Hi, we want a robot vacuum that also carries water for mopping, sold with a dock that charges it and empties its dust. It's for people in flats who are out all day and don't want to touch dust for weeks. Plan on 50,000 sets a year. It should sell for about €350, so parts and assembly have to stay near €120 a set.

The robot has to get under a sofa with 110 mm of clearance, turn on the spot between chair legs 400 mm apart, and cross 12 mm door sills. It should drive at 0.25 m/s or more and map the rooms, also in the dark. I want 3,500 Pa of suction, 90 minutes of cleaning at full power, and a full battery again after a night (8 hours). It should hold at least 500 ml of dust and 330 ml of water, and drive well with 0.47 kg of the two on board. It must also charge from our 19 V adapter, which has a 5.5 x 2.1 mm plug. The mop plate is a separate accessory. It plugs into the robot's underside with two pegs, 5 mm thick, 4 mm long and 96 mm apart.

The dock runs on 230 V, is rated at 950 W while it empties the robot, and should store at least 2.5 litres of dust. Keep it under 380 mm high and 270 mm wide. With the robot parked, nothing may stand more than 550 mm from the wall, mains plug included. Robot and dock together should weigh less than 7 kg, because people carry the box home. It all has to pass IEC 60335-1 and 60335-2-2.

---

**Clearances that fix the layout**

The 400 mm gap decides the robot's outline. A straight-fronted body 330 mm wide would have its front corners 235 mm from the wheels' midpoint, and would sweep 470 mm. I take a round body of 165 mm radius with the wheels 2 mm behind its middle. The bumper stands 3.5 mm ahead and its rib reaches 166.2 mm from its own centre, so the hard parts sweep 2 x 171.7 = 343 mm.

Mapping in the dark rules out a camera alone. A turning laser range finder needs a clear view over the body, so it gets a turret: 77 mm of body plus 21 mm of turret makes 98 mm.

The robot is 335 mm long. A dock column 206 mm deep behind it, with 3 mm of pad on its back, would make 544 mm and leave 6 mm for the mains plug. So the dock overhangs instead. The robot backs its tail into a recess whose roof is about 120 mm up, and the pair is 475 mm long.

Parking tail first puts the dust at the rear. One container slides out there, with the dust box in the middle, in line with the roller's throat, and the water round it. Two drawers would need two latches and two sets of guides in the same bay.

**Getting the dust out**

The dock could suck back through the roller's mouth, but that opening is 155 x 33 mm, ten times the area of a port of its own, and would have to be sealed. I put a 15 x 34 mm port with a rubber flap in the container's floor. A tapered nozzle on the dock's foot enters a tunnel under it, centres the robot and stops it. The nozzle's middle stays level, which leaves a duct 11.5 mm high although the robot's floor is only 10 mm up.

From there a square riser leads to a 2.8 litre bag above the motor. A washable bin would save refills, but the user would have to empty it by hand. Taking the motor's sealed suction as 19.5 kPa, the lid carries 0.0276 m² x 19.5 kPa = 540 N, so it has a grid of deep ribs.

In the robot, a 48.4 mm impeller at 30,000 rpm has a tip speed of 76 m/s. With a pressure coefficient of 0.6, 0.6 x 1.2 x 76² gives about 4,150 Pa.

**Wheels, sills and gears**

Loaded, the robot weighs 3.3 + 0.47 = 3.77 kg, or 37 N. For the worst case I put all of it on the two 70 mm wheels, 18.5 N each. On a 12 mm edge the lever is √(35² − 23²) = 26.4 mm, so each wheel needs 0.49 N m. A brushed 385 motor gives 8 mN m. Through 64.5 to 1, at about 65% efficiency, that is 0.33 N m continuously, and 0.6 N m at the 1.5 A limit.

Each wheel sits on a trailing arm that is also its gearbox. The arm is 56 mm long and drops 27 degrees, so the wheel can follow the floor down by 25 mm. The inner axle bearing sees 18.5 x 24.3 / 13.3 = 34 N from the wheel and up to 17 N from the last gear, little for a 684 ball bearing.

The last gear stage carries 0.6 N m / 13.2 mm = 45 N on teeth 4 mm wide. At module 0.8 and a form factor of 0.25 that is 57 MPa, about twice what acetal bears for long. Those two gears are sintered, hardened steel; all the others are acetal.

The caster roller has a 10 mm radius and can't climb a 12 mm step. A bevel under the nose and two runners lift it on. The water lies behind the axle, so a small roller 0.6 mm off the floor catches the tail.

The side brushes and the main roller use the same 12-tooth pinion, the lidar head a belt:
- **Side brushes:** 31 to 1 from a flat motor, 0.04 N m at 150 rpm.
- **Main roller:** 6.9 to 1 from another 385, 0.04 N m at 1,200 rpm. It hangs in a deck that floats on the floor.
- **Lidar head:** it needs 3 mN m at 300 rpm. A small motor with a 58 to 10 belt gives about 4 mN m.

**What the price and the volume ask**

At 50,000 a year nearly all plastic is injection moulded, with walls of about 2 mm, mostly 0.7 degrees of draft, and radii where many floors and walls meet. The roots of most small ribs and bosses are still sharp and must get radii before the moulds are cut. Covers and most inner parts are ABS. Gear cases and pivots are 30% glass-filled nylon for stiffness, and the container is polycarbonate. The three dock shells round the mains are flame-retardant ABS.

The €120 aim decides the drives. I use brushed stock motors for wheels, brushes, roller and lidar, and a brushless one only in the blower. One pinion mould serves five places, and two compound gears are shared between drives. The riser and the roller's tube are sawn from extrusion, which needs no mould. Flat seals are die cut, axles cold headed, contacts stamped.

Motors, ball bearings, the HEPA filter, sensors, pump, mains supply and the 14.4 V, 5.2 Ah pack are bought.

**Leads and assembly**

The main board lies in the nose, and most looms start near its edges. Leads to the wheel arms end near the pivots, where they move least. The lidar head turns endlessly, so it gets power through two coils and sends its data by light. The pump's leads end in sprung pins, which part when the container comes out. In the dock, sleeved mains leads cross the motor deck in their own grommet, with about 25 mm of deck between it and the low-voltage hole.

Wheel modules, roller deck, brush drives, blower and board go into the chassis from above. The top shell closes it with ten screws from below, then the bumper slides on. Battery, side brushes and roller come out from below without opening the body. In the dock, the motor drops in from above and is wired from below before the base closes it. Band, bag housing and lid follow.

**Against the brief**

- **Sofa, 110 mm:** met, 98 mm.
- **Chair legs, 400 mm:** met, 343 mm for hard parts and 387 mm over the soft bristles.
- **12 mm sills:** to be tested. The bumper's edge is at 13.7 mm and the torque suffices, but grip on the edge is uncertain. With all the weight on the wheels it takes a friction coefficient of 26.4 / 23 = 1.15, too much for plain rubber. The tyres' 2 mm lugs must hook on, or be made deeper. Under the bumper's two guide bushes, screw heads would hang at 10.5 mm, 1.5 mm too low for the sill. So I sink them into the bushes, whose undersides are at 12.3 mm.
- **0.25 m/s:** met. The motor's rated speed gives 0.54 m/s, and I run it at 0.3.
- **Mapping in the dark:** to be tested. The turret's posts hide roughly 47 degrees of the view.
- **3,500 Pa:** to be tested; 4,150 Pa calculated.
- **90 minutes:** to be tested. The pack's 75 Wh allow 50 W, of which the blower takes 20.
- **Charged in 8 hours:** to be tested. 5.2 Ah at 0.9 A is 5.8 hours plus the taper.
- **Dust, 500 ml:** met, about 580 ml with the filters in.
- **Water, 330 ml:** about 375 ml estimated, to be tested by filling.
- **0.47 kg on board:** to be tested. Wheel torque and bearings suffice, but with a full tank the tail may ride on its roller. To prevent that, the empty robot's centre of mass must lie more than 0.47 x 98 / 3.3 = 14 mm ahead of the axle, which has to be worked out.
- **Adapter:** met, with a 5.5 x 2.1 socket on the side.
- **Mop plate:** the sockets are 96 mm apart and 5.1 mm at the mouth. Draft narrows them to 5.0 mm at the pegs' tips, so they don't grip a 5 mm peg. They need a tighter bore or a catch; then their hold is to be tested.
- **230 V, 950 W:** met by the motor alone, so charging pauses while it runs.
- **Dock storage, 2.5 litres:** met, 2.8. That is nearly five full dust boxes; how many weeks they last is to be tested.
- **Dock size:** met, 333.5 mm high and 241 mm wide. Parked depth is 475 mm without the rear stand, which leaves about 75 mm for stand and plug. The 550 mm isn't shown until a plug is chosen and measured with its cable's bend.
- **7 kg:** 6.3 kg without the rear stand, of which the dock's 3 kg is an estimate; to be weighed with the stand on.
- **IEC 60335:** to be tested.
- **€120:** not costed; a priced parts list is needed before release. Shared gears, brushed motors and sawn extrusions serve it.

Two weak spots remain. The dock's foot needs the space under the tail, so the mop plate must come off before the robot parks. With nobody at home that fails, so it stays open: the foot must make room for the plate, or the buyer must say whether attended mopping will do. And I add no ballast, to save mass, so at most about 4 N on the open lid's edge tips the dock back: 29 N x 72 mm / 500 mm, and less since the motor and the open lid lie behind the middle. The mains plug keeps the dock off the wall, so the wall catches it only after it has leaned back, and a user with a full bag in hand can't be relied on to steady it. So a dock that stands firm with its lid open is missed. Before release it must get a rear stand that rests on the floor and meets the wall high up, within the plug's 75 mm and the 0.7 kg still free. Clear of the wall, even a stand that reaches all 75 mm back would bear at most about 10 N: 29 N x (106 + 75) mm / 500 mm. The push it has to bear, its fixing to the bowed rear wall beside plug and exhaust, and any ballast have still to be worked out. Then its hold against a push on the open lid, also clear of the wall, is to be tested. The model doesn't have this stand.

design.py (build123d, millimetres) builds the pieces and their assembly, and ends with product, the parts list, where each made piece names the folder of its shop programs. Its other words: bodies: what moves as one, the first standing still; joins: how the copies of a body hold; joints: a tree, each at 0 in the pose drawn; stops: copies that meet at the end of a range; couples: gears, screws, belts and cables; followers: pushed along until they touch; springs: their two ends; cables: drawn only; order: each copy with the way it comes from, and how far; show: about six seconds of the product at work; bends: pressed aside as the other moves; limbs: a latch, tab or flap that bends as part of its piece; yearly: how many are made in a year; spec: the ratings, loads, sizes and flows of such a product; drives: what moves each axis; tools: tool points with their payload. Part 1 of 5:

FILE: design.py
"""Robot vacuum and mop with a self-emptying dock. The robot faces -x and is parked tail first; its left side is -y."""
import math
from functools import cache

from build123d import *

CUT, KEEP = Mode.SUBTRACT, Mode.INTERSECT
DRAFT, SHUT_OFF = 0.7, 3.5  # on every moulded wall that lies along the pull, and on notches where the mould's halves shut on each other
SHELL, WALL = 2.4, 2.0  # walls of the large shells and of the inner mouldings
CORNER, THIN_CORNER = 1.2, 0.9  # radii of the inside corners between such walls
PILOT, CLEAR = 2.3, 3.2  # holes for 2.9 thread-forming screws
SMALL_PILOT, NYLON_PILOT, SMALL_CLEAR = 1.75, 1.85, 2.4  # and for 2.2 ones; glass-filled nylon takes a wider pilot

# Robot body
BODY_R, SIDE_LEAN = 165, 0.054
FLOOR_Z, FLOOR_TOP, SKIRT_Z = 10, 12.5, 18
FLANGE_Z, FLANGE_TOP, FLANGE_R = 16.3, 18.8, 158.5  # the chassis' rim behind the bumper
DECK_Z, DECK_TOP, SHOULDER_Z, TOP_Z = 72, 74.4, 73.6, 77
PLATE_R, LEDGE_R, RIM_R = 152, 157, 158.8
SEAM_FRONT, SEAM_REAR = 4.7, 10.7
BUMPER_X, BUMPER_TRAVEL, BUMPER_Z, RETAINER_Z = -3.5, 4, 22, 13.7
WINDOW_Z, WINDOW_TOP, WINDOW_DROP, WINDOW_T = 33, 56, 26.5, 1.5
WINDOW_END_X, WINDOW_STEP, RIB_END = -24.7, 104.5, 105.5  # the angles run from the tail
RIB_Z, RIB_TOP, RIB_HIGH = 25.6, 31, 2
PANEL = [(49, 24.2), (98.8, 24.2), (96.8, 49.6, 1.5), (49.9, 49.6, 1.5)]  # x and z of both side panels
VENT_X, VENT_Z, VENT_PITCH, VENT_ROW, VENT_HALF = 68, 37.3, 6, 4.1, 13.9
ROCKER_AT, SOCKET_AT = (72, 141.5, 37.2), (58, 149.5, 34.5)
BUTTON_X, BUTTON_L, BUTTON_W, KEY_PITCH, BUTTON_PEG = -114, 38, 24, 16, 29
TURRET_X, TURRET_R, TURRET_TOP, TURRET_FOOT_R, CAP_R = -46, 35.5, 98, 38, 31.5
SLOT_Z, SLOT_TOP = 80, 88.6
BAY_Y, BAY_TOP, BAY_CORNER, BAY_END, BAY_EDGE_Z = 126, 66, 10, 110.5, 11.8
RAILS = ((-54, 138), (72, 128))  # y and reach of the ribs that hold the container's nose down
SHELL_SCREWS = [(x, s * y) for x, y in ((-120, 80), (-84, 28), (-4, 146), (22, 150)) for s in (-1, 1)]  # the last pair's wells break the floor's bevel
SKIRT_SCREWS = [(85.5, s * 131.2) for s in (-1, 1)]
SKID_Y, SKID_Z = 127, 8.4  # a skid ahead of each wheel
TOWER_TOP = 58  # where chassis and top shell meet, and the main board lies
BOARD_SCREWS = [(x, s * y) for x, y in ((-126, 60), (-96, 20)) for s in (-1, 1)]
BOARD_R, BOARD_BACK, BOARD_Y, BOARD_T = 150, -90.5, 74, 1.6
PLUGS = {"blower": (-94.7, -48), "lidar": (-94.7, -32), "lamp": (-94.7, -10), "speaker": (-94.7, 0), "pump": (-94.7, 10), "roller": (-94.7, 28), "battery": (-97.2, 39), "charge": (-94.7, 50.5),
         "eyes": (-139, 28), "homing": (-112, 44), "bumper": (-131, -49), **{f"{side} {name}": (x, s * y) for side, s in (("left", -1), ("right", 1))
                                                       for name, x, y in (("wheel", -94.7, 63), ("brush", -103, 69.8), ("cliff", -113.5, 69.8))}}  # on the main board
GUIDE_X, GUIDE_Y, GUIDE_D, GUIDE_Z, GUIDE_SEAT = -24, 155, 6.4, 12.3, 14.5  # the flanged bushes that the bumper slides on; their screws' heads are sunk, clear of sills
LEAF_X, LEAF_Z, LEAF_T = -153.5, 21, 0.4  # bumper spring
BUMP_ANGLES, BUMP_R = (150, 210), 155.7  # bumper switches
EYE_ANGLES, EYE_R = (106.5, 140, 163, 197, 220), 154.5  # wall and obstacle sensors
EYE_PEGS, HOMING_X, HOMING_Y, HOMING_PEGS, LOOM_Y = (-3, 3), 151.5, 28, (-2.2, 2.2), 45  # two receivers in the tail find the dock's beacons
CLIFFS = [(x, s * y) for x, y in ((-122, 40), (-64, 122)) for s in (-1, 1)]  # the side pair looks down ahead of the tyres' outer edges
CLIFF_L, CLIFF_W, CLIFF_HIGH = 12, 6, 5  # a cliff sensor's window in the floor, and its height over the floor
LAMP_AT, SPEAKER_AT, BIN_SWITCH_AT = (-27, -22), (12, -62), (97.9, -96)
SPEAKER_Z, SPEAKER_T = 63, 5  # the speaker faces down into the body, and its ring is the box behind its cone
PAD_X, PAD_Y = 101, 45  # charging pads
BATTERY_X, BATTERY_L, BATTERY_W, DOOR_SCREW_Y, DOOR_EAR, BLADES_Y = -56.2, 135, 38, 75.5, 11, 58
CASTER_X, CASTER_TRAIL, CASTER_D, CASTER_ROOF, CASTER_TOP = -115, 6, 20, 26, 38
RAMP_R, RUNNER_Y, RUNNER_Z = 139, 24.3, 5.5  # the nose's bevel and two runners lift the caster onto a sill
TAIL_X, TAIL_Z, TAIL_D, TAIL_W = 64, 4.6, 8, 12  # a roller 0.6 off the floor catches the tail when the tank is full

# Gearing: module 0.6 in two layers, with small gears of 12 teeth; the wheels' last stage is module 0.8 at 25 degrees
MODULE, SMALL, SHIFT, BACKLASH = 0.6, 12, 0.3, 0.12
FACE, LAYER_A, LAYER_B, GEAR_ROOM, COVER_T = 4, 2.4, 6.9, 11.3, 2.2
GEAR_CASE_T, PIN_Z = GEAR_ROOM + COVER_T, 0.7
THRUST_D, THRUST_HIGH = 4.2, 0.3  # a pad round each end of a gear's pin keeps the gear's sides, and its gate's scar, off floor and cover
WHEEL_TEETH, BRUSH_TEETH, ROLLER_TEETH = (25, 32, 38), (32, 38, 44), (25, 28, 40)
FINAL_TEETH, FINAL_MODULE, FINAL_SHIFT, FINAL_ANGLE = (9, 33), 0.8, 0.25, 25


def stations(pairs):
    """The places of the gear axes along a case, from the motor's."""
    return [MODULE * sum(a + b for a, b in pairs[:k + 1]) / 2 for k in range(len(pairs))]


WHEEL_AXES = stations([(SMALL, z) for z in WHEEL_TEETH])
WHEEL_AXES.append(WHEEL_AXES[-1] + FINAL_MODULE * sum(FINAL_TEETH) / 2)
BRUSH_AXES = stations([(SMALL, z) for z in BRUSH_TEETH])
ROLLER_AXES = stations([(SMALL, ROLLER_TEETH[0]), (SMALL, ROLLER_TEETH[1]), ROLLER_TEETH[1:]])
CASE_HALF, ROLLER_CASE_HALF = 16, 15.4

# Wheel modules
WHEEL_X, WHEEL_D, WHEEL_W, RIM_D, LUGS = 2, 70, 20, 62, 20
AXLE_Z, ARM_Y, ARM_L, ARM_DROP = WHEEL_D / 2, 122, WHEEL_AXES[-1], 27
PIVOT_X = WHEEL_X - ARM_L
ARM_SCREWS = [(16, -12.3), (16, 12.3), (ARM_L + 17.5, 0)]
CAP_Z, CAP_SCREWS, ARM_STOP_X, SPRING_WAY = 52, [(-76, 126), (-30, 143)], -24.5, 8.8
HORN_FRONT, HORN_X, HORN_HIGH, SPRING_L = 7, 20, 27, 62
SPRING_Y, SPRING_Z = ARM_Y + GEAR_ROOM + COVER_T / 2, AXLE_Z + HORN_HIGH
ANCHOR_X = PIVOT_X + HORN_X + SPRING_L
DROP_SWITCH_X, DROP_SWITCH_Y = PIVOT_X + 13.2, ARM_Y + GEAR_ROOM - 6.12  # the lever rides on the horn's inner face, which leaves it only when the wheel hangs
SWITCH_T = 5.8  # thickness of a microswitch

# Side brushes
BRUSH_X, BRUSH_Y, BRUSH_REACH, BRUSH_SLOPE = -90, 102, 56, 20  # free, the bristles reach 6.7 below the wheels
BRUSH_CASE_ANGLE, BRUSH_CASE_Z = 76, FLANGE_TOP + GEAR_CASE_T
BRUSH_EARS = [(28, -19.5), (28, 19.5), (-20.5, 0)]

# Roller deck
ROLLER_X, ROLLER_Z, ROLLER_D, TUBE_D = 8, 19.5, 39, 18
ROLLER_LEFT, ROLLER_RIGHT, ROLLER_CASE_ANGLE, ROLLER_TILT = -90, 78, 35, 10
DECK_PIVOT_X, DECK_PIVOT_Z, DECK_DROP, DECK_FLOAT, DECK_ARMS = -24, 33, -3, 8, ((-66, -1), (18, 1))  # the deck rides on its bristles and can sink 1.7
HOUSING_FRONT, HOUSING_REAR, HOUSING_Z, HOUSING_TOP = -15.5, 31.5, 8, 43
THROAT_Y, THROAT_Z, THROAT_TOP, MOUTH_RISE = 42, 26, 40.8, 2.6  # the container's mouth lies in the middle of the deck's float
GUARD_LATCHES, GUARD_HOOKS, CATCH_Z = ((-76, 1), (50, -1)), (-70, 60), 10.5  # each latch: its y, and the way to its root
ROLLER_COVER_SCREWS = [(x, s * 12.1) for x in (5, 25.5) for s in (-1, 1)]
ROLLER_CASE_SCREWS = [(ROLLER_AXES[-1] - 12, s * 12.1) for s in (-1, 1)]
DRIVE_BEARING_Z = 0.8

# Blower
BLOWER_X, BLOWER_Y, VOLUTE_R, VOLUTE_Z, VOLUTE_TOP, HOOD_TOP = 72.5, -101, 30.5, 27.5, 44.5, 64
IMPELLER_D, IMPELLER_Z, VANES, VANE_TOP, EYE_D, OUTLET_TURN = 48, 31.8, 9, 41, 24, 22
BLOWER_EARS, BLOWER_REST = [(-26, 26), (26, 26)], (8, -21)

# Lidar
LIDAR_DECK, LIDAR_TOP, LIDAR_MOTOR, BELT_Z = 62, 64.4, (26, -42), 68.5
BELT_D, HEAD_PULLEY_D, MOTOR_PULLEY_D = 1.5, 58, 10
LIDAR_SCREWS = [(-26, -37), (-26, 37), (34.5, 28), (42, -15)]
TURRET_SCREWS = [(35.3 * math.cos(math.radians(a)), 35.3 * math.sin(math.radians(a))) for a in (0, 120, 240)]
CODE_TEETH, CODE_R, HEAD_SEAT = 15, 27.6, 68.3  # a fork sensor counts the teeth under the head; one is narrow and marks zero

# Container: dust box in the middle, water round it
TUB_Z, TUB_TOP, BIN_TOP, BIN_WALL = 12.6, 47, 65.5, 1.8
BIN_FRONT, BIN_STEP, BIN_LEFT, BIN_WING, BIN_Y = 37, 41.5, -64, 104, 125.5
BIN_NOSE = (BIN_FRONT, BIN_LEFT, 4)  # this round corner leads the container in past the hood's seal
BIN_PLAN = [BIN_NOSE, (BIN_WING, BIN_LEFT), (BIN_WING, -BIN_Y), (175, -BIN_Y), (175, BIN_Y), (BIN_STEP, BIN_Y), (BIN_STEP, 96.5), (BIN_FRONT, 96.5)]
DUST_BOX = [BIN_NOSE, (132, BIN_LEFT), (150, -30), (150, 30), (132, 65), (BIN_FRONT, 65)]
FILTER = (46, 104, -58.9, -46.9)
HATCH, PORT, AIR_OUT = (42, 120, -61.7, 52), (131, 146, -17, 17), (55, 90, 61)
NOSE_X, NOSE_Y, NOZZLE_X, NOZZLE_Y, TUNNEL_Z = 112, 17, 128, 26.5, 17.6  # the dock's tapered nozzle enters a tunnel under the tub, which centres and stops the robot
MOP_SOCKETS, TROUGH_Z, TAB_Y, PLUG_TAB = [(128, -48), (128, 48)], 58.5, 3, 18
PLUG_AT, PUMP_AT, LINK_Y, LATCH_SCREW_X, FLAP_PEGS = (80, 96), (112, 84), 110, 130, [(125.5, -11), (125.5, 11)]

# Dock, about its own middle
DOCK_X, DOCK_A, DOCK_B, DOCK_TOP = 199, 103, 118.5, 333
END_BOW, SIDE_BOW, DOCK_CORNER, FOOT_A, FOOT_CORNER = 540, 600, 42, 126, 62
DOCK_LEAN = 0.8  # the upright sides lean this far each way for draft
SOLE_Z, BASE_TOP, MOTOR_DECK, BAND_Z, BAND_TOP, BAND_OUT = 1, 3, 106, 162, 172.5, 1.5
RECESS_X, LINER_X, FOOT_Z, FOOT_SLOPE, EAVE_Z, EAVE_SLOPE = -7, -18, 13, 0.0925, 120, 0.07
BEACON_Y, BEACON_W, BEACON_Z, BEACON_TOP, BEACON_PANEL_Z = 42, 46, 67, 113, 38
TONGUE_X, TONGUE_Y, TONGUE_LOW, TONGUE_TOP = -72, 31, 11.6, 16.5
PORT_X, PORT_SEAT = 140, TONGUE_TOP - 0.9  # the port's seal lies in a recess of the nozzle
LEDGE_Z, LEDGE_TOP, LID_INSET, LID_APEX, LID_DOME = 319.6, 322, 11, 333.5, 4000
HINGE_X, HINGE_Y, HINGE_Z, HINGE_EYE, CHEEK_T, LID_OPEN, CATCH_OPEN = 92.5, 26, 329.7, 12, 5, 110, 5.5
CREASE_INSET, CREASE_Y, CREASE_Z = 15.5, 72, 331.7  # the fine line along the lid's rear edge
CATCH_X, CATCH_Y, BOSS_Z, BOSS_TOP, BOSS_Y, BOSS_OUT = -89.5, 15.5, 268, 306, 60, 106
MOTOR_AT, RISER_AT, RISER_W, RISER_TOP, INLET_Z = (46.5, -52), (52, 63), 34, 274, 293
CHAMBER_Z, CHAMBER_FLOOR, CHAMBER_FLANGE, CHAMBER_INSET = BAND_Z + SHELL, BAND_Z + SHELL + 3, 310, 20
BAND_SCREWS = [(-72, -84, 136), (-72, 84, 136), (88, 14, 118), (14, 100, 118)]
INLET_FACE = -RISER_W / 2 - 2.2  # from the riser's middle
CHAMBER_SCREWS = [(-55, -62), (-55, 62), (66, 14), (10, 78)]
CATCH_SCREWS, RIM_SCREWS = [(-87.5, -21), (-87.5, 21)], [(0, -105), (0, 105), (86, -60), (88, 8)]
BASE_TOWERS, BASE_SCREWS = [(88, 34), (30, 103), (6, -105)], [(-28, -85), (-28, 85)]
DUCT_SCREWS, DOCK_FEET = [(4, -34.5), (4, 34.5), (76.2, 45)], [(-62, -80), (-62, 80), (72, -86), (72, 95)]
LINER_PEGS, PEG_HOLE, PEG_FLOAT = [(y, z) for y in (-88, 88) for z in (32, 98)], 4, 1.6
SUPPLY_AT, DOCK_BOARD_AT, RELAY_AT, SHELF_Z = (-48, -50), (-52, 22), (-42, 78), 134
DOCK_BOARD_SCREWS = [(-20, -21), (20, 21), (20, -21), (-20, 21)]
DOCK_PLUGS = {"supply": (-8, -20.5), "beacons": (6, -20.5), "relay": (-7, 20.5), "lid": (6, 20.5), "contacts": (19.5, 0)}  # on the dock board
CONTACT_PEGS, CONTACT_T = (-66, -58), 0.3
MAINS_AT, REED_AT, MAGNET_AT, LID_PLUG_AT = (57, 36), (-50, -103), (-42, -99), (-50, -105)  # the magnet's pole faces one end of the reed
MAINS_HOLE, SIGNAL_HOLE = (16, 38), (6, 2)  # mains and low voltage cross the motor deck apart


# ---------------------------------------------------------------- drafted features

def tan(angle):
    return math.tan(math.radians(angle))


def polar(r, angle):
    return r * math.cos(math.radians(angle)), r * math.sin(math.radians(angle))


def outline(corners, z=0.0, inset=0.0):
    """A closed outline through corners (x, y) or (x, y, radius), moved inward by inset."""
    if sum(a[0] * b[1] - b[0] * a[1] for a, b in zip(corners, corners[1:] + corners[:1])) < 0:
        corners = corners[::-1]
    points, bends = [Vector(c[0], c[1], z) for c in corners], []
    for k, point in enumerate(points):
        a, b = (point - points[k - 1]).normalized(), (points[(k + 1) % len(points)] - point).normalized()
        left_a, left_b, hand = Vector(-a.Y, a.X), Vector(-b.Y, b.X), math.copysign(1, a.cross(b).Z)
        point += (left_a + left_b) * (inset / (1 + a.dot(b)))
        if len(corners[k]) > 2 and corners[k][2]:
            radius = corners[k][2] - hand * inset
            run = radius * tan(a.get_angle(b) / 2)
            centre = point - a * run + left_a * (hand * radius)
            bends.append((point - a * run, centre + (point - centre).normalized() * radius, point + b * run))
        else:
            bends.append((point,))
    edges = []
    for bend, following in zip(bends, bends[1:] + bends[:1]):
        if len(bend) == 3:
            edges.append(Edge.make_three_point_arc(*bend))
        if (following[0] - bend[-1]).length > 1e-6:
            edges.append(Edge.make_line(bend[-1], following[0]))
    return Wire(edges)


def rect(x0, x1, y0, y1, r=0):
    return [(x0, y0, r), (x1, y0, r), (x1, y1, r), (x0, y1, r)]


def oval(x, y, length, width):
    return rect(x - length / 2, x + length / 2, y - width / 2, y + width / 2, min(length, width) / 2)


def handed(corners, side):
    return [(c[0], side * c[1], *c[2:]) for c in corners]


def prism(corners, z0, z1, draft=DRAFT, inset=0.0):
    """The outline, true at z0, leaning inward by the draft on its way to z1."""
    if not draft:
        return Solid.extrude(Face(outline(corners, z0, inset)), (0, 0, z1 - z0))
    return Solid.make_loft([outline(corners, z0, inset), outline(corners, z1, inset + abs(z1 - z0) * tan(draft))], ruled=True)


def block(x0, x1, y0, y1, z0, z1, draft=0.0, r=0):
    return prism(rect(x0, x1, y0, y1, r), z0, z1, draft)


def along_x(corners, x0, x1, draft=0.0, inset=0.0):
    """A prism from corners (y, z)."""
    return prism(corners, x0, x1, draft, inset).moved(Plane.YZ.location)


def along_y(corners, y0, y1, draft=0.0, inset=0.0):
    """A prism from corners (x, z)."""
    return prism(corners, -y0, -y1, draft, inset).moved(Plane.XZ.location)


def rod(start, end, d, draft=0.0):
    way = Vector(end) - Vector(start)
    plane = Plane(start, z_dir=way)
    return Solid.make_cone(d / 2, d / 2 - way.length * tan(draft), way.length, plane) if draft else Solid.make_cylinder(d / 2, way.length, plane)


def post(x, y, d, z0, z1, draft=DRAFT):
    """A boss or core pin, d across at z0 and narrowing toward z1."""
    return rod((x, y, z0), (x, y, z1), d, draft)


def disc(x, y, d, z0, z1):
    return post(x, y, d, z0, z1, 0)


def pilot(x, y, mouth, end, d=PILOT):
    return post(x, y, d + 0.08, mouth, end, 0.6)


def seat(x, y, d, floor, mouth):
    """A bearing's seat: straight where it grips, and flared toward its mouth as a lead-in."""
    grip = floor + math.copysign(2.9, mouth - floor)
    return [disc(x, y, d, floor, grip), post(x, y, d, grip, mouth, -math.degrees(0.15 / abs(mouth - grip)))]


def knurl_seat(d, floor, mouth):
    """A straight bore for the axle's knurl, with a short lead-in."""
    return [disc(0, 0, d, floor, mouth - 0.6), post(0, 0, d, mouth - 0.6, mouth, -20)]


def turned(profile, x=0.0, y=0.0, start=0.0, end=360.0):
    """The profile of corners (r, z), revolved about an upright axis."""
    face = Face(outline(profile)).moved(Plane.XZ.location)
    return Solid.revolve(face, end - start, Axis.Z).moved(Location((x, y, 0), (0, 0, start)))


def creases(shape, inside=True):
    """The edges at which two faces of a solid meet in a sharp inside corner, or in a sharp outside one."""
    sides = {}
    for face in shape.faces():
        for edge in face.edges():
            sides.setdefault(edge, []).append(face)
    normals = {edge: [face.normal_at(edge @ 0.5) for face in faces] for edge, faces in sides.items() if len(faces) == 2}
    return ShapeList(edge for edge, (a, b) in normals.items() if a.get_angle(b) > 45 and (a.cross(b).dot(edge % 0.5) < 0) == inside)


def at_level(edges, z):
    return ShapeList(edge for edge in edges if all(abs((edge @ t).Z - z) < 0.01 for t in (0, 0.5, 1)))


def rounded(core, mouth, radius=THIN_CORNER):
    """A core with its edges rounded, but for those at its mouth: it leaves a radius between floor and walls."""
    core = core.solid()
    return core.fillet(radius, creases(core, inside=False) - at_level(core.edges(), mouth))


def side_r(z):
    return BODY_R - (z - SKIRT_Z) * SIDE_LEAN


def side_band(z0, z1, outer, inner):
    """The profile of a band that lies between two depths under the robot's side."""
    return [(side_r(z0) - outer, z0), (side_r(z1) - outer, z1), (side_r(z1) - inner, z1), (side_r(z0) - inner, z0)]


def body_cone(depth=0.0, x=0.0):
    return turned([(0, 0), (side_r(0) - depth, 0), (side_r(90) - depth, 90), (0, 90)], x, start=-90, end=270)


def behind(x):
    return block(x, 400, -400, 400, -50, 400)


def spot(place, x, y, z=0.0):
    """Where a point of a placed piece lies in the product."""
    return tuple((place * Location((x, y, z))).position)


def swung(x, z, about_x, about_z, angle):
    """A point turned in the x-z plane; a positive angle lifts what lies behind the pivot."""
    c, s = polar(1, angle)
    return about_x + (x - about_x) * c - (z - about_z) * s, about_z + (x - about_x) * s + (z - about_z) * c


# The frames of the gear cases: origin on the motor's face, x toward the output, z along the motor's shaft
SIDES = {"left": -1, "right": 1}
ARM = {s: Plane((PIVOT_X, s * ARM_Y, AXLE_Z), (1, 0, 0), (0, s, 0)).location for s in (-1, 1)}
BRUSH_CASE = {s: Plane((BRUSH_X, s * BRUSH_Y, BRUSH_CASE_Z), polar(1, s * BRUSH_CASE_ANGLE), (0, 0, -1)).location * Pos(-BRUSH_AXES[-1], 0, 0) for s in (-1, 1)}
ROLLER_CASE = Plane((ROLLER_X, ROLLER_RIGHT, ROLLER_Z), (polar(1, ROLLER_CASE_ANGLE)[1], 0, -polar(1, ROLLER_CASE_ANGLE)[0]), (0, 1, 0)).location * Pos(-ROLLER_AXES[-1], 0, 0)
BUMP_SWITCHES = [Location((*polar(BUMP_R, a), FLANGE_TOP), (0, 0, a - 90)) for a in BUMP_ANGLES]
DROP_SEAT = {s: Location((DROP_SWITCH_X, s * DROP_SWITCH_Y, CAP_Z + SHELL), (0, 0, 180)) for s in (-1, 1)}
DROP_SWITCH = {-1: DROP_SEAT[-1], 1: DROP_SEAT[1] * Location((0, 0, SWITCH_T), (180, 0, 0))}  # the right one lies on its other side, so that both levers point ahead
BIN_SWITCH = Location((*BIN_SWITCH_AT, FLOOR_TOP), (0, 0, -90))
LIDAR, BLOWER, DOCK = Pos(TURRET_X, 0, 0), Pos(BLOWER_X, BLOWER_Y, 0), Pos(DOCK_X, 0, 0)


def switch_pegs(place):
    """Two pegs, 6.5 apart, that locate a 13 x 6 microswitch."""
    return [disc(x, 0, 1.9, -0.5, 3).moved(place) for x in (-3.25, 3.25)]


# ---------------------------------------------------------------- the robot's body

def wheel_bay(side):
    """Walls, saddles, cap towers and gusseted spring anchor of one wheel module."""
    saddle = lambda x0, x1, y0, y1, r: block(x0, x1, side * y0, side * y1, FLOOR_Z, AXLE_Z, DRAFT).cut(rod((PIVOT_X, side * 100, AXLE_Z), (PIVOT_X, side * 150, AXLE_Z), 2 * r))
    inner_wall = block(-37, 40, side * 96.9, side * 99.5, FLOOR_Z, TOWER_TOP, DRAFT)
    return [inner_wall.cut(block(8.5, 21, -101, -95, TOWER_TOP, swung(19, DECK_PIVOT_Z, DECK_PIVOT_X, DECK_PIVOT_Z, DECK_DROP)[1], DRAFT), block(36, 45, -101, 101, TOWER_TOP, DECK_PIVOT_Z, DRAFT)),
            block(38.9, 41.5, side * 96.9, side * 124, FLOOR_Z, DECK_PIVOT_Z, DRAFT),
            saddle(-73, -42, 114, 117.8, 15.95), saddle(-66, -42, 109, 111.8, 14.3), saddle(-61, -47.8, 135.6, 139.6, 4.15),
            *[post(x, side * y, 8.4, FLOOR_Z, CAP_Z) for x, y in CAP_SCREWS],
            block(ANCHOR_X - 0.6, ANCHOR_X + 9, side * (SPRING_Y - 1.7), side * (SPRING_Y + 1.7), FLOOR_Z, SPRING_Z + 4, DRAFT),
            along_y([(ANCHOR_X + 7, FLOOR_Z), (60, FLOOR_Z), (48, 26), (ANCHOR_X + 7, 54)], -150, 150) & block(0, 70, side * (SPRING_Y - 1.3), side * (SPRING_Y + 1.3), FLOOR_Z, 54, DRAFT)]


def wheel_opening(side):
    """The arm meets the opening's front edge at the end of its drop."""
    c, s = polar(1, ARM_DROP)
    edge = PIVOT_X + (AXLE_Z - FLOOR_TOP - CASE_HALF * c) / s * c - CASE_HALF * s
    return prism(handed([(-41, 99.9), (38.5, 99.9), (38.5, 122.5), (25.5, 122.5), (25.5, 140), (-14, 140), (-14, 136.2), (edge, 136.2), (edge, 121), (-41, 121)], side), FLOOR_Z - 1, FLOOR_TOP + 1, 0)


def keel(profile, y, thick):
    """A drafted rib under the floor; its profile of corners (x, z) runs from the floor and back to it."""
    return along_y([(profile[0][0], FLOOR_Z + 0.5), *profile, (profile[-1][0], FLOOR_Z + 0.5)], y - thick, y + thick) & block(-200, 200, y - thick / 2, y + thick / 2, FLOOR_Z + 1, 0, DRAFT)


def bay_flanks():
    """The container's way through the floor's bevel. Its sides lean 3 degrees, because the mould's halves shut on them."""
    return along_x([(y, z) for z, y in both_sides([(0, BAY_Y), (BAY_EDGE_Z, BAY_Y - 0.15), (SKIRT_Z, BAY_Y + 0.2), (30, BAY_Y + 0.2)])], 60, 200)


def tail_pin_hole():
    return rod((TAIL_X, -TAIL_W, TAIL_Z), (TAIL_X, TAIL_W, TAIL_Z), 1.96)


@cache
def make_chassis():
    nose = {"start": math.degrees(math.atan2(BRUSH_Y, BRUSH_X)), "end": 360 - math.degrees(math.atan2(BRUSH_Y, BRUSH_X))}
    ears = [spot(BRUSH_CASE[s], x, y)[:2] for s in (-1, 1) for x, y in BRUSH_EARS]
    mounts = [(BLOWER_X + x, BLOWER_Y + y) for x, y in BLOWER_EARS]
    well = rect(BATTERY_X - 19.8, BATTERY_X + 19.8, -69.5, 69.5, 2)
    with BuildPart() as room:  # the open side, less all that stands in it
        add(turned([(0, FLOOR_TOP), (145.6, FLOOR_TOP), (147.6, FLANGE_TOP), (180, FLANGE_TOP), (180, 80), (0, 80)]).cut(behind(SEAM_REAR + SHELL)))
        add(turned([(0, FLOOR_TOP), (150.3, FLOOR_TOP), (160.5, SKIRT_Z), (180, SKIRT_Z), (180, 80), (0, 80)]) & behind(SEAM_REAR + SHELL))
        add(block(SEAM_REAR - 0.3, 20, -180, 180, SKIRT_Z, 30).cut(disc(0, 0, 320, 0, 40)))
        add(turned([(RAMP_R - 0.5, FLOOR_TOP), (147, 16.1), (149, 16.1), (149, 11), (RAMP_R - 0.5, 11)], **nose), mode=CUT)
        add([prism(well, FLOOR_Z, 53.4, inset=-2.3), post(CASTER_X, 0, 45, FLOOR_Z, CASTER_ROOF + SHELL)], mode=CUT)
        floor = room.faces().filter_by(Plane.XY).filter_by_position(Axis.Z, FLOOR_TOP - 0.1, FLOOR_TOP + 0.1).sort_by(SortBy.AREA)[-1]
        dome_root, well_root = floor.inner_wires().sort_by(Axis.X)
        fillet(well_root.edges(), THIN_CORNER)
        chamfer(dome_root.edges(), THIN_CORNER)
        for side in (-1, 1):
            add(wheel_bay(side), mode=CUT)
            add(turned([(0, 9), (29, 9), (14, FLANGE_TOP), (0, FLANGE_TOP)], BRUSH_X, side * BRUSH_Y), mode=CUT)  # dome over the side brush
            add(turned([(155.8, 17), (158.2, 17), (158, 30), (156, 30)], start=180 - side * 56.5 - 12.5, end=180 - side * 56.5 + 12.5), mode=CUT)  # rim wall
            add(prism(handed([polar(r, a) for r, a in ((143, 173), (145.8, 173), (145.8, 168), (143, 168))], side), FLOOR_Z, TOWER_TOP), mode=CUT)  # the board's front rests on this rib
            add([block(-82, -77, side * 24.6, side * 31.4, FLOOR_Z, 53.4, DRAFT), prism(handed([(-100.4, 11), (-94.6, 17.5), (-99, 21), (-104.6, 15)], side), FLOOR_Z, CASTER_ROOF)], mode=CUT)  # webs to the towers
        add([post(x, y, 10.8, FLOOR_Z, TOWER_TOP) for x, y in SHELL_SCREWS] + [post(x, y, 8.6, FLOOR_Z, TOWER_TOP) for x, y in BOARD_SCREWS + SKIRT_SCREWS], mode=CUT)
        add([post(CASTER_X, 0, 11.6, CASTER_ROOF, CASTER_TOP), *[post(CASTER_X - 11, y, 3.6, CASTER_ROOF, TOWER_TOP) for y in (-9, 9)]], mode=CUT)
        add([post(x, y, 5.2, FLOOR_Z, FLANGE_TOP) for x, y in ears] + [post(GUIDE_X, y, 5, 17, 24.5) for y in (-GUIDE_Y, GUIDE_Y)], mode=CUT)
        add([block(BATTERY_X - DOOR_EAR - 2.3, BATTERY_X + DOOR_EAR + 2.3, s * 69, s * 82, FLOOR_Z, 16.2, DRAFT) for s in (-1, 1)], mode=CUT)
        add([post(BATTERY_X, s * DOOR_SCREW_Y, 5, 15, 20.5) for s in (-1, 1)], mode=CUT)
        add([post(x, y, 6.4, FLOOR_Z, VOLUTE_Z - 2) for x, y in mounts + [(BLOWER_X + BLOWER_REST[0], BLOWER_Y + BLOWER_REST[1])]], mode=CUT)
        for y, way in DECK_ARMS:  # saddles of the roller deck, and a boss for each clamp
            add([block(DECK_PIVOT_X - 5.2, DECK_PIVOT_X + 4.7, y + way * 1.7, y + way * 5.7, FLOOR_Z, DECK_PIVOT_Z + 2.6, DRAFT),
                 post(DECK_PIVOT_X, y + way * 11, 7, FLOOR_Z, DECK_PIVOT_Z + 2.6)], mode=CUT)
        add([block(43, 85, BAY_Y - 0.2, BAY_Y + 2.4, FLOOR_Z, TOWER_TOP, DRAFT), block(39, 103, BIN_LEFT - 2.5, BIN_LEFT - 0.3, FLOOR_Z, 23, DRAFT)], mode=CUT)  # guides of the container; the tall one screens the rocker
        add(block(BIN_STEP - 2.3, BIN_STEP - 0.3, LINK_Y - 9, LINK_Y + 9, DECK_PIVOT_Z, 41, DRAFT), mode=CUT)
        add([block(BIN_STEP - 2.2, BIN_STEP - 1, LINK_Y + s * 5.1, LINK_Y + s * 8.8, 41, 46.5, 0.55) for s in (-1, 1)], mode=CUT)  # these back the ears of the pump's contacts
        add([post(LEAF_X + 7, 0, 5.4, FLOOR_Z, LEAF_Z + 8), *[disc(EYE_R, y, 2.4, 17, FLANGE_TOP + 3).rotate(Axis.Z, a) for a in EYE_ANGLES for y in EYE_PEGS]], mode=CUT)
        add([peg for place in (*BUMP_SWITCHES, BIN_SWITCH) for peg in switch_pegs(place)], mode=CUT)
    with BuildPart() as chassis:
        add(turned([(0, FLOOR_Z), (147.5, FLOOR_Z), (149.5, FLANGE_Z), (FLANGE_R, FLANGE_Z), (FLANGE_R, 70), (0, 70)]).cut(behind(SEAM_REAR)))
        add(turned([(0, FLOOR_Z), (151, FLOOR_Z), (164.8, 17.2), (164.8, 70), (0, 70)]) & behind(SEAM_REAR))
        add([disc(GUIDE_X, y, 6, FLANGE_Z, 30) for y in (-GUIDE_Y, GUIDE_Y)])
        add(room.part, mode=CUT)
        add(turned([(RAMP_R, FLOOR_Z), (149.6, 14.5), (151, 14.5), (151, 9), (RAMP_R, 9)], **nose), mode=CUT)
        for side in (-1, 1):  # runners, and the tail roller's lugs
            add(keel([(-136, FLOOR_Z), (-125, RUNNER_Z, 6), (-110, RUNNER_Z, 6), (-101, FLOOR_Z)], side * RUNNER_Y, 2.4))
            add(keel([(TAIL_X - 20, FLOOR_Z), (TAIL_X - 3, 2, 3), (TAIL_X + 3, 2, 3), (TAIL_X + 12, FLOOR_Z)], side * (TAIL_W / 2 + 1.6), 3))
        add(tail_pin_hole(), mode=CUT)
        add([keel([(-72, FLOOR_Z), (-60, SKID_Z), (-47, SKID_Z), (-46, FLOOR_Z)], y, 2.4) for y in (-SKID_Y, SKID_Y)])
        # the container's bay; the floor ends ahead of the dock's tongue, in a bevel that rides over the dock's contacts
        add(along_y([(BAY_END - 3.3, FLOOR_Z), (BAY_END, BAY_EDGE_Z), (BAY_END + 1, BAY_EDGE_Z), (BAY_END + 1, 9), (BAY_END - 3.3, 9)], -PAD_Y - 25, PAD_Y + 25), mode=CUT)
        add([block(BAY_END, 180, -BAY_Y, BAY_Y, 0, 30), bay_flanks().cut(disc(0, 0, 305, -1, 31))], mode=CUT)
        add([block(BIN_WING - 0.4, 180, -BAY_Y, BAY_Y, FLOOR_TOP, 30), block(60, 180, 100, BAY_Y - 0.3, FLOOR_TOP, 30)], mode=CUT)
        # openings and cores from below
        add([wheel_opening(s) for s in (-1, 1)], mode=CUT)
        add(block(-19, 36.4, -95.5, 96.4, FLOOR_Z - 1, FLOOR_TOP + 1), mode=CUT)
        add([turned([(0, 9), (25, 9), (13, FLANGE_Z), (6, FLANGE_Z), (6, 20), (0, 20)], BRUSH_X, s * BRUSH_Y) for s in (-1, 1)], mode=CUT)
        add([rounded(prism(well, FLOOR_Z, 51), FLOOR_Z, CORNER), *[block(BATTERY_X - DOOR_EAR - 0.3, BATTERY_X + DOOR_EAR + 0.3, s * 68, s * 80, FLOOR_Z, 14, DRAFT) for s in (-1, 1)]], mode=CUT)
        add([post(CASTER_X, 0, 40.4, FLOOR_Z, CASTER_ROOF), post(CASTER_X, 0, 7.5, CASTER_ROOF, CASTER_TOP), block(BATTERY_X - 4, BATTERY_X + 4, BLADES_Y - 6, BLADES_Y + 6, 50, 55),
             block(BATTERY_X - 5.6, BATTERY_X + 5.6, BLADES_Y - 7.6, BLADES_Y + 7.6, 50, 52.2)], mode=CUT)
        add([post(x, y, 7.6, FLOOR_Z, TOWER_TOP - SHELL) for x, y in SHELL_SCREWS] + [post(x, y, 5.4, FLOOR_Z, TOWER_TOP - 9) for x, y in BOARD_SCREWS], mode=CUT)
        add([post(x, y, 5.6, FLOOR_Z, TOWER_TOP - SHELL) for x, y in SKIRT_SCREWS] + [disc(x, y, SMALL_CLEAR, TOWER_TOP - 3, TOWER_TOP) for x, y in SKIRT_SCREWS], mode=CUT)
        add([post(x, s * y, 5, FLOOR_Z, CAP_Z - 9) for x, y in CAP_SCREWS for s in (-1, 1)] + [post(DECK_PIVOT_X, y + way * 11, 4, FLOOR_Z, 27) for y, way in DECK_ARMS], mode=CUT)
        add([block(x - CLIFF_L / 2, x + CLIFF_L / 2, y - CLIFF_W / 2, y + CLIFF_W / 2, 9, 13) for x, y in CLIFFS] + [block(LAMP_AT[0] - 4, LAMP_AT[0] + 4, LAMP_AT[1] - 18, LAMP_AT[1] + 18, 9, 13)], mode=CUT)
        add([block(PAD_X - 3, PAD_X + 3, s * PAD_Y + k * 7.2 - 0.6, s * PAD_Y + k * 7.2 + 0.6, 9, 13) for s in (-1, 1) for k in (-1, 1)], mode=CUT)
        add([block(PAD_X - 0.9, PAD_X + 0.9, -62, -PAD_Y - 7, FLOOR_TOP - 1.4, 13), block(PAD_X - 0.9, PAD_X + 0.9, PAD_Y + 7, 92, FLOOR_TOP - 1.4, 13),
             prism([(36, 90.2), (PAD_X - 5.5, 90.2), (PAD_X, 84.7), (PAD_X, 92), (36, 92)], FLOOR_TOP - 1.4, 13, 0), block(PAD_X - 0.9, PAD_X + 0.9, -70, -61, FLOOR_TOP - 1.4, 24, -DRAFT)], mode=CUT)  # grooves for the pads' wires
        # screw holes, pivot slots and the springs' notches
        add([disc(x, y, CLEAR, TOWER_TOP - 3, TOWER_TOP) for x, y in SHELL_SCREWS] + [pilot(x, y, TOWER_TOP, TOWER_TOP - 9) for x, y in BOARD_SCREWS], mode=CUT)
        add([pilot(x, s * y, CAP_Z, CAP_Z - 9) for x, y in CAP_SCREWS for s in (-1, 1)] + [pilot(x, y, FLANGE_TOP, FLOOR_TOP, SMALL_PILOT) for x, y in ears], mode=CUT)
        add([pilot(GUIDE_X, y, FLANGE_Z, 23.5, SMALL_PILOT) for y in (-GUIDE_Y, GUIDE_Y)] + [pilot(BATTERY_X, s * DOOR_SCREW_Y, 14, 19.3, SMALL_PILOT) for s in (-1, 1)], mode=CUT)
        add([pilot(x, y, VOLUTE_Z - 2, FLOOR_TOP) for x, y in mounts + [(BLOWER_X + BLOWER_REST[0], BLOWER_Y + BLOWER_REST[1])]], mode=CUT)
        add([pilot(LEAF_X + 7, 0, LEAF_Z + 8, LEAF_Z + 1, SMALL_PILOT), *[pilot(DECK_PIVOT_X, y + way * 11, DECK_PIVOT_Z + 2.6, 27) for y, way in DECK_ARMS]], mode=CUT)
        add([along_y(oval(DECK_PIVOT_X, DECK_PIVOT_Z + 5, 5.2, 15.2), y, y + way * 6.5) for y, way in DECK_ARMS], mode=CUT)
        add([block(ANCHOR_X + 2, ANCHOR_X + 3.6, s * 130, s * 139, SPRING_Z + 5, SPRING_Z - 0.5, DRAFT) for s in (-1, 1)], mode=CUT)
    return chassis.part


def panel_plug(side, inset=0.0):
    """The opening of a side panel; it widens outward, so the panel wedges in."""
    return along_y(PANEL, side * 158, side * 126, 1.2, inset - 0.3)


def bay_section(inset=0.0):
    return along_x([(-BAY_Y - 0.4, 0), (BAY_Y + 0.4, 0), (BAY_Y - 0.2, BAY_TOP, BAY_CORNER), (0.2 - BAY_Y, BAY_TOP, BAY_CORNER)], 20, 190, 0, inset)


def skirt_room():
    """All that lies behind the skirt's front edges."""
    return along_y([(SEAM_REAR + 0.7, -10), (220, -10), (220, 100), (SEAM_REAR + 0.1, 100), (SEAM_REAR - 0.2, DECK_TOP + 0.3)], -200, 200)


def homing_notches():
    """The receivers look out through these."""
    return [along_x([(y - 3.2, BAY_TOP - 1), (y + 3.2, BAY_TOP - 1), (y + 3, 71, 1.5), (y - 3, 71, 1.5)], 156, 190) for y in (-HOMING_Y, HOMING_Y)]

@cache
def make_top_shell():
    lidar = [(TURRET_X + x, y) for x, y in LIDAR_SCREWS]
    stop_x, stop_z = swung(24, HOUSING_TOP, DECK_PIVOT_X, DECK_PIVOT_Z, DECK_FLOAT)
    with BuildPart() as shell:
        add(turned([(0, DECK_Z), (155, DECK_Z), (156.8, 74.6), (157.8, 74.6), (side_r(72.6) - SHELL, 72.6), (BODY_R - SHELL, SKIRT_Z), (BODY_R, SKIRT_Z),
                    (side_r(SHOULDER_Z), SHOULDER_Z), (RIM_R, TOP_Z), (155.6, TOP_Z), (153.8, DECK_TOP), (0, DECK_TOP)], start=-90, end=90))
        add(skirt_room(), mode=KEEP)
        add(disc(0, 0, 2 * LEDGE_R, DECK_Z, DECK_TOP).cut(behind(SEAM_REAR + 1)))
        add(turned([(154.6, DECK_Z), (LEDGE_R, DECK_Z), (156.87, 60), (154.73, 60)], start=86.5, end=273.5))  # lip behind the bumper
        for side in (-1, 1):  # the leaf that closes the seam
            add(turned([(154.73, 60), (156.87, 60), (156.46, 22), (155.14, 22)], start=side * 90 - 5, end=side * 90 + 5) & along_y([(-6, 61), (9.4, 61), (8.9, 21), (-5.5, 21)], -170, 170))
        add([bay_section() & behind(80), panel_plug(-1), panel_plug(1), *homing_notches()], mode=CUT)
        # ribs and bosses
        add([block(x - 0.7, x + 0.7, -reach, reach, DECK_Z, 69.2) for x, reach in ((44, 140), (58, 134), (72, 128), (86, 118), (100, 108), (114, 94), (128, 74), (140, 40))])
        add([block(44, reach, y - 0.7, y + 0.7, DECK_Z, 69.2) for y, reach in ((-108, 100), (-90, 118), (-72, 128), (-36, 140), (-20, 140), (20, 140), (36, 140), (54, 138), (90, 118), (108, 100))])
        add([block(44, reach, y - 0.9, y + 0.9, DECK_Z, BAY_TOP, DRAFT) & along_y([(40, 73), (40, 65), (reach - 16, 65), (reach + 1, 69.5), (reach + 1, 73)], -100, 100) for y, reach in RAILS])
        add(block(42, 130, LOOM_Y - 1.2, LOOM_Y + 1.2, 68, DECK_Z), mode=CUT)  # way of the receivers' lead
        add([disc(HOMING_X - 1.5, s * HOMING_Y + y, 1.9, DECK_Z, 69.5) for s in (-1, 1) for y in HOMING_PEGS])
        add([block(-146, -88, y - 0.7, y + 0.7, DECK_Z, 70) for y in (-37, 37)])
        add([post(x, y, 6.6, DECK_Z, TOWER_TOP) for x, y in SHELL_SCREWS] + [post(x, y, 6.2, DECK_Z, LIDAR_TOP) for x, y in lidar])
        add([disc(BUTTON_X, y, 2.9, DECK_Z, 69.5) for y in (-BUTTON_PEG, BUTTON_PEG)] + [post(stop_x - 1.6, 0, 3.6, DECK_Z, stop_z)])
        add([post(ARM_STOP_X, y, 4, DECK_Z, CAP_Z + SHELL) for y in (-127.5, 127.5)])  # these back the wheel arms' stops
        notch = block(-17, -12, -1.8, 1.8, SPEAKER_Z, SPEAKER_Z + SPEAKER_T + 1, DRAFT).moved(Pos(*SPEAKER_AT, 0))  # for the speaker's leads
        add([post(*SPEAKER_AT, 31, DECK_Z, SPEAKER_Z).cut(post(*SPEAKER_AT, 28.25, SPEAKER_Z, DECK_Z), notch), post(*SPEAKER_AT, 3, DECK_Z, SPEAKER_Z + SPEAKER_T)])
        add([post(x, y, 5, DECK_TOP + 0.3, TOWER_TOP) for x, y in SKIRT_SCREWS])
        add([pilot(x, y, TOWER_TOP, TOWER_TOP + 8, SMALL_PILOT) for x, y in SKIRT_SCREWS], mode=CUT)
        add([pilot(x, y, TOWER_TOP, DECK_Z) for x, y in SHELL_SCREWS] + [pilot(x, y, LIDAR_TOP, DECK_Z + 0.8) for x, y in lidar], mode=CUT)
        add([disc(TURRET_X, 0, 2 * TURRET_FOOT_R + 1.4, 70, 80), prism(oval(BUTTON_X, 0, BUTTON_L + 0.5, BUTTON_W + 0.5), 70, 80, 0)], mode=CUT)
    return shell.part


@cache
def make_top_plate():
    with BuildPart() as plate:
        with BuildSketch(Plane.XY.offset(DECK_TOP)):
            Circle(PLATE_R)
            with Locations((TURRET_X, 0)):
                Circle(TURRET_FOOT_R + 0.3, mode=CUT)
            with Locations((BUTTON_X, 0)):
                SlotOverall(BUTTON_L + 0.5, BUTTON_W + 0.5, mode=CUT)
        extrude(amount=TOP_Z - DECK_TOP)
        chamfer(plate.faces().sort_by(Axis.Z)[-1].outer_wire().edges(), 0.6)
    return plate.part


@cache
def make_button():
    face, keys = oval(0, 0, BUTTON_L, BUTTON_W), (-KEY_PITCH / 2, KEY_PITCH / 2)
    with BuildPart() as button:
        add([prism(face, DECK_Z, TOP_Z), prism(face, DECK_Z - 1.2, DECK_Z, 0, -1.5)])
        add([block(-1.2, 1.2, -BUTTON_PEG, BUTTON_PEG, DECK_Z - 1.2, DECK_Z), *[disc(0, y, 7, DECK_Z - 1.2, DECK_Z) for y in (-BUTTON_PEG, BUTTON_PEG)]])  # the cap rocks on these two arms
        add(prism(face, DECK_Z - 1.2, TOP_Z - 1.6, inset=1.6), mode=CUT)
        add(prism(face, TOP_Z - 0.4, TOP_Z, 0, 1.7).cut(prism(face, TOP_Z - 1, TOP_Z + 1, 0, 2.7)), mode=CUT)  # the ring round the keys
        add([post(x, 0, 12.6, TOP_Z, TOP_Z - 0.3, 60) for x in keys], mode=CUT)
        add([disc(0, -BUTTON_PEG, 3, 60, 80), prism(oval(0, BUTTON_PEG, 3, 3.8), 60, 80, 0)], mode=CUT)  # a hole and a slot for the shell's pegs
        add([post(x, 0, 3, TOP_Z - 1.6, TOWER_TOP + BOARD_T + 5.35) for x in keys])  # the plungers stand 0.35 off the keys
    return button.part


def turret_slots():
    """The four slots between the guard's posts, each with the way that its slide leaves."""
    z, high = (SLOT_Z + SLOT_TOP) / 2, SLOT_TOP - SLOT_Z
    return [(along_x(oval(0, z, 57.6, high + 0.2), 38, 14, 0.8), "+X"), (along_x(oval(0, z, 22, high + 0.2), -38, -28, 0.8), "-X"),
            *[(along_y(oval(-8.3, z, 46, high + 0.2), s * 38, s * 6, 0.8), way) for s, way in ((1, "+Y"), (-1, "-Y"))]]


@cache
def make_turret_guard():
    with BuildPart() as guard:
        add(turned([(33.1, DECK_TOP), (TURRET_FOOT_R, DECK_TOP), (TURRET_FOOT_R, 77.3), (36, 78.2), (TURRET_R + 0.1, SLOT_Z - 0.4), (TURRET_R - 0.1, 95), (32.6, TURRET_TOP),
                    (CAP_R + 0.2, TURRET_TOP), (CAP_R + 0.2, 96.6), (0, 96.6), (0, 94.6), (31.5, 94.6), (32.85, 93.3)]))
        add([slot for slot, _ in turret_slots()], mode=CUT)
        add([post(x, y, 4.3, DECK_TOP, LIDAR_TOP) for x, y in TURRET_SCREWS])
        add([pilot(x, y, LIDAR_TOP, 75.5, SMALL_PILOT) for x, y in TURRET_SCREWS], mode=CUT)
    return guard.part


@cache
def make_turret_cap():
    with BuildPart() as cap:
        Cylinder(CAP_R, 1.4, align=(Align.CENTER, Align.CENTER, Align.MIN))
    return cap.part


def window_band(grow, outer):
    """The window's outline on the bumper's face; its edges flare, so that slides can leave it."""
    def band(z0, z1, start, end):
        r0, r1, a = side_r(z0), side_r(z1), math.degrees(grow / BODY_R)
        flare = (WINDOW_T + outer) * 0.06
        return turned([(r0 - WINDOW_T, z0 - grow), (r0 + outer, z0 - grow - flare), (r1 + outer, z1 + grow + flare), (r1 - WINDOW_T, z1 + grow)], start=start - a, end=end + a)
    corners = along_y(rect(-100, WINDOW_END_X + grow, WINDOW_DROP - grow - 0.4, WINDOW_TOP + grow + 0.4, 2 + grow), -200, 200)
    return [band(WINDOW_Z, WINDOW_TOP, WINDOW_STEP, 360 - WINDOW_STEP), *[band(WINDOW_DROP, WINDOW_TOP, *ends) & corners for ends in ((95, WINDOW_STEP), (360 - WINDOW_STEP, 265))]]


def sensor_apertures():
    """Openings behind the window."""
    return [along_x(rect(-110, 110, 36, 53, 2), -170, -110, 0.6), *[along_y(rect(-104, -32, 36, 53, 2), s * 170, s * 110, 0.6) for s in (-1, 1)]]


def behind_bumper():
    return along_y([(SEAM_FRONT - BUMPER_X + 0.5, 10), (220, 10), (220, 80), (SEAM_FRONT - BUMPER_X - 0.3, 80)], -200, 200)


BUMPER_INSIDE = [(157.7, DECK_TOP + 0.25), (side_r(72.6) - 2.5, 72.6), (side_r(23.5) - 2.5, 23.5), (163.5, 23.5), (163.5, BUMPER_Z)]


@cache
def make_bumper():
    with BuildPart() as bumper:
        add(turned([(side_r(BUMPER_Z), BUMPER_Z), (side_r(SHOULDER_Z), SHOULDER_Z), (RIM_R, TOP_Z), (155.4, TOP_Z), (154.5, 76), (154.5, DECK_TOP + 0.25), *BUMPER_INSIDE], start=85, end=275))
        add(behind_bumper(), mode=CUT)
        add(turned([(side_r(RIB_Z) - 1, RIB_Z - 0.4), (side_r(RIB_Z) + RIB_HIGH - 0.4, RIB_Z + 0.4), (side_r(RIB_Z) + RIB_HIGH - 0.4, RIB_TOP - 0.4), (side_r(RIB_TOP) - 1, RIB_TOP + 0.4)], start=RIB_END, end=360 - RIB_END))
        add(window_band(0.15, 0.5), mode=CUT)
        add(sensor_apertures(), mode=CUT)
    return bumper.part


@cache
def make_bumper_window():
    with BuildPart() as window:
        add(window_band(0, 0))
    return window.part


def behind_retainer():
    end = SEAM_FRONT - BUMPER_X + 0.4
    return along_y([(-7, RETAINER_Z), (end - 0.35, 15.1), (end + 0.2, 25), (220, 25), (220, 10), (-7, 10)], -200, 200)


@cache
def make_bumper_retainer():
    with BuildPart() as retainer:
        add(turned([(151, RETAINER_Z), (163.7, RETAINER_Z), (164.6, RETAINER_Z + 0.9), (side_r(BUMPER_Z), BUMPER_Z), (163.4, BUMPER_Z), (163.4, 23.4), (162.3, 23.4),
                    (162.1, FLANGE_Z - 0.25), (151, FLANGE_Z - 0.25)], start=85, end=275))
        add(behind_retainer(), mode=CUT)
        add([prism(oval(GUIDE_X - BUMPER_X - BUMPER_TRAVEL / 2, y, GUIDE_D + 0.1 + BUMPER_TRAVEL, GUIDE_D + 0.3), 12, 17, 0) for y in (-GUIDE_Y, GUIDE_Y)], mode=CUT)  # guide slots
    return retainer.part


@cache
def make_guide_bush():  # its flange holds the retainer up
    with BuildPart() as bush:
        add([disc(0, 0, 10.7, GUIDE_Z, RETAINER_Z - 0.15), disc(0, 0, GUIDE_D, GUIDE_Z, FLANGE_Z)])
        add([disc(0, 0, SMALL_CLEAR, 10, 20), disc(0, 0, 4.5, 10, GUIDE_SEAT)], mode=CUT)
    return bush.part


@cache
def make_vent_panel():
    with BuildPart() as panel:
        add(turned(side_band(20, 54, 0, WALL), start=-80, end=-45))
        add(panel_plug(-1, 0.07), mode=KEEP)
        for row in range(-2, 3):
            middles = [VENT_X + VENT_PITCH * (k + row % 2 / 2) for k in range(-2 - row % 2, 3)]
            z = VENT_Z + row * VENT_ROW
            add([along_y(rect(max(x - 2.3, VENT_X - VENT_HALF), min(x + 2.3, VENT_X + VENT_HALF), z - 1, z + 1, 0.5), -165, -125) for x in middles], mode=CUT)
    return panel.part


@cache
def make_switch_panel():
    (rx, ry, rz), (sx, sy, sz) = ROCKER_AT, SOCKET_AT
    wells = [(rect(63.8, 80.4, 26.4, 48), ry), (rect(52.5, 65, 26.4, 48), sy)]
    with BuildPart() as backing:  # the wells' backs
        add([along_y(corners, 160, y - 1.5, 0.6, -1.6) for corners, y in wells])
        add(body_cone(1), mode=KEEP)
    with BuildPart() as panel:
        add(turned(side_band(20, 54, 0, WALL), start=45, end=80))
        add(panel_plug(1, 0.07), mode=KEEP)
        add(backing.part)
        add([along_y(corners, 160, y, 0.6) for corners, y in wells], mode=CUT)
        add([along_y(rect(rx - 4.25, rx + 4.25, rz - 6.75, rz + 6.75), 130, ry + 1), along_y(rect(sx - 4, sx + 4, sz - 5, sz + 5), 130, sy + 1)], mode=CUT)  # cut-out 13.5 x 8.5, and the socket's
    return panel.part


@cache
def make_battery_door():
    with BuildPart() as door:
        add(block(-19.5, 19.5, -69.2, 69.2, FLOOR_Z, FLOOR_Z + WALL, r=2))
        for side in (-1, 1):  # wide ears, each on four ribs
            add(block(-DOOR_EAR, DOOR_EAR, side * 67.6, side * 79.5, FLOOR_Z + WALL, 14))
            add([block(x - 0.9, x + 0.9, side * 68, side * 79.5, FLOOR_Z, FLOOR_Z + WALL) for x in (0.9 - DOOR_EAR, -4, 4, DOOR_EAR - 0.9)])
            add(disc(0, side * DOOR_SCREW_Y, SMALL_CLEAR, 9, 15), mode=CUT)
        add([block(x - 0.7, x + 0.7, -68, 68, FLOOR_Z + WALL, 12.6) for x in (-8, 0, 8)])
    return door.part


@cache
def make_caster_fork():
    top = CASTER_ROOF - 0.4
    with BuildPart() as fork:
        add([disc(0, 0, 37, top - SHELL, top), disc(0, 0, 12, top, CASTER_ROOF - 0.05), post(0, 0, 7.25, top, CASTER_TOP + 0.2)])
        for side in (-1, 1):
            add(along_y([(-4, top - 1), (CASTER_TRAIL - 4, 6, 3), (CASTER_TRAIL + 4.5, 6, 3), (14, top - 1)], side * 6, side * 11) & block(-20, 20, side * 7.1, side * 9.9, top - 1, 5, 0.6))
        add([pilot(0, 0, CASTER_TOP + 0.2, CASTER_ROOF + 1), post(0, 0, 3.6, top - SHELL, CASTER_ROOF - 0.5)], mode=CUT)
        add(rod((CASTER_TRAIL, -12, CASTER_D / 2), (CASTER_TRAIL, 12, CASTER_D / 2), 2.96), mode=CUT)
    return fork.part


@cache
def make_caster_roller():
    r = CASTER_D / 2
    half = [(1.65, 7), (3.4, 7), (3.6, 1), (r - 2.2, 1), (r - 2, 4.5), (r - 1.9, 6.6), (r - 0.8, 6.6), (r - 0.2, 3.5)]
    with BuildPart() as roller:
        add(turned([*half, (r, 0), *[(x, -z) for x, z in half[::-1]], (1.57, 0)]))
    return roller.part


@cache
def make_tail_roller():
    r, half = TAIL_D / 2, TAIL_W / 2
    with BuildPart() as roller:
        add(turned([(1.1, -half), (r - 1.3, -half), (r - 0.2, -half / 2), (r, 0), (r - 0.2, half / 2), (r - 1.3, half), (1.1, half), (1.04, 0)]))
    return roller.part


# ---------------------------------------------------------------- gears and gear cases

def gear_face(teeth, shift, z=0.0, gap_first=False, module=MODULE, angle=20, addendum=1):
    """Involute teeth; a tooth, or with gap_first a gap, points to -x."""
    pitch = module * teeth / 2
    base, tip, root = pitch * math.cos(math.radians(angle)), pitch + module * (addendum + shift), pitch - module * (1.25 - shift)
    involute = lambda r: math.tan(math.acos(min(1, base / r))) - math.acos(min(1, base / r))
    half = lambda r: math.degrees((module * (math.pi / 2 + 2 * shift * tan(angle)) - BACKLASH / 2) / (2 * pitch) + involute(pitch) - involute(r))
    flank, step, edges = (root, (root + tip) / 2 + 0.1, tip), 360 / teeth, []
    for k in range(teeth):
        a = 180 + step * (k + gap_first / 2)
        rising, falling = [(*polar(r, a - half(r)), z) for r in flank], [(*polar(r, a + half(r)), z) for r in flank[::-1]]
        edges += [Edge.make_three_point_arc(*rising), Edge.make_line(rising[-1], falling[0]), Edge.make_three_point_arc(*falling),
                  Edge.make_line(falling[-1], (*polar(root, a + step - half(root)), z))]
    return Face(Wire(edges))


def rim_bore(teeth):
    return MODULE * (teeth - 3) - 2.6


def gear_rim(teeth, hub_d, z=0.0, shift=-SHIFT, gap_first=True):
    """A large wheel, its web cored from below."""
    wheel = Solid.extrude(gear_face(teeth, shift, z, gap_first), (0, 0, FACE))
    return wheel.cut(disc(0, 0, rim_bore(teeth), z, z + 2).cut(disc(0, 0, hub_d, z, z + 2)))


STACK = LAYER_B - LAYER_A + FACE  # a gear's length through both layers
STEP_DRAFT = 10  # on the steps that a punch's face forms in a sintered gear


def compound_gear(teeth):
    with BuildPart() as gear:
        add(gear_rim(teeth, 5.4))
        extrude(gear_face(SMALL, SHIFT, FACE), STACK - FACE, dir=(0, 0, 1))
        Cylinder(1.05, 30, mode=CUT)
    return gear.part


@cache
def make_gear_25():
    return compound_gear(25)


@cache
def make_gear_32():
    return compound_gear(32)


@cache
def make_gear_38():
    return compound_gear(38)


@cache
def make_final_gear():
    """The wheel's last stage is sintered and hardened steel: its teeth take the knocks of sills."""
    with BuildPart() as gear:
        extrude(gear_face(WHEEL_TEETH[-1], -SHIFT, 0, True), FACE, dir=(0, 0, 1))
        extrude(gear_face(FINAL_TEETH[0], FINAL_SHIFT, FACE, True, FINAL_MODULE, FINAL_ANGLE, 0.85), STACK - FACE, dir=(0, 0, 1))
        Cylinder(1.05, 30, mode=CUT)
    return gear.part


@cache
def make_pinion():
    with BuildPart() as pinion:
        extrude(gear_face(SMALL, SHIFT), FACE + 0.3, dir=(0, 0, 1))
        Cylinder(1.12, 20, mode=CUT)  # pressed on the motor's 2.3 shaft
    return pinion.part
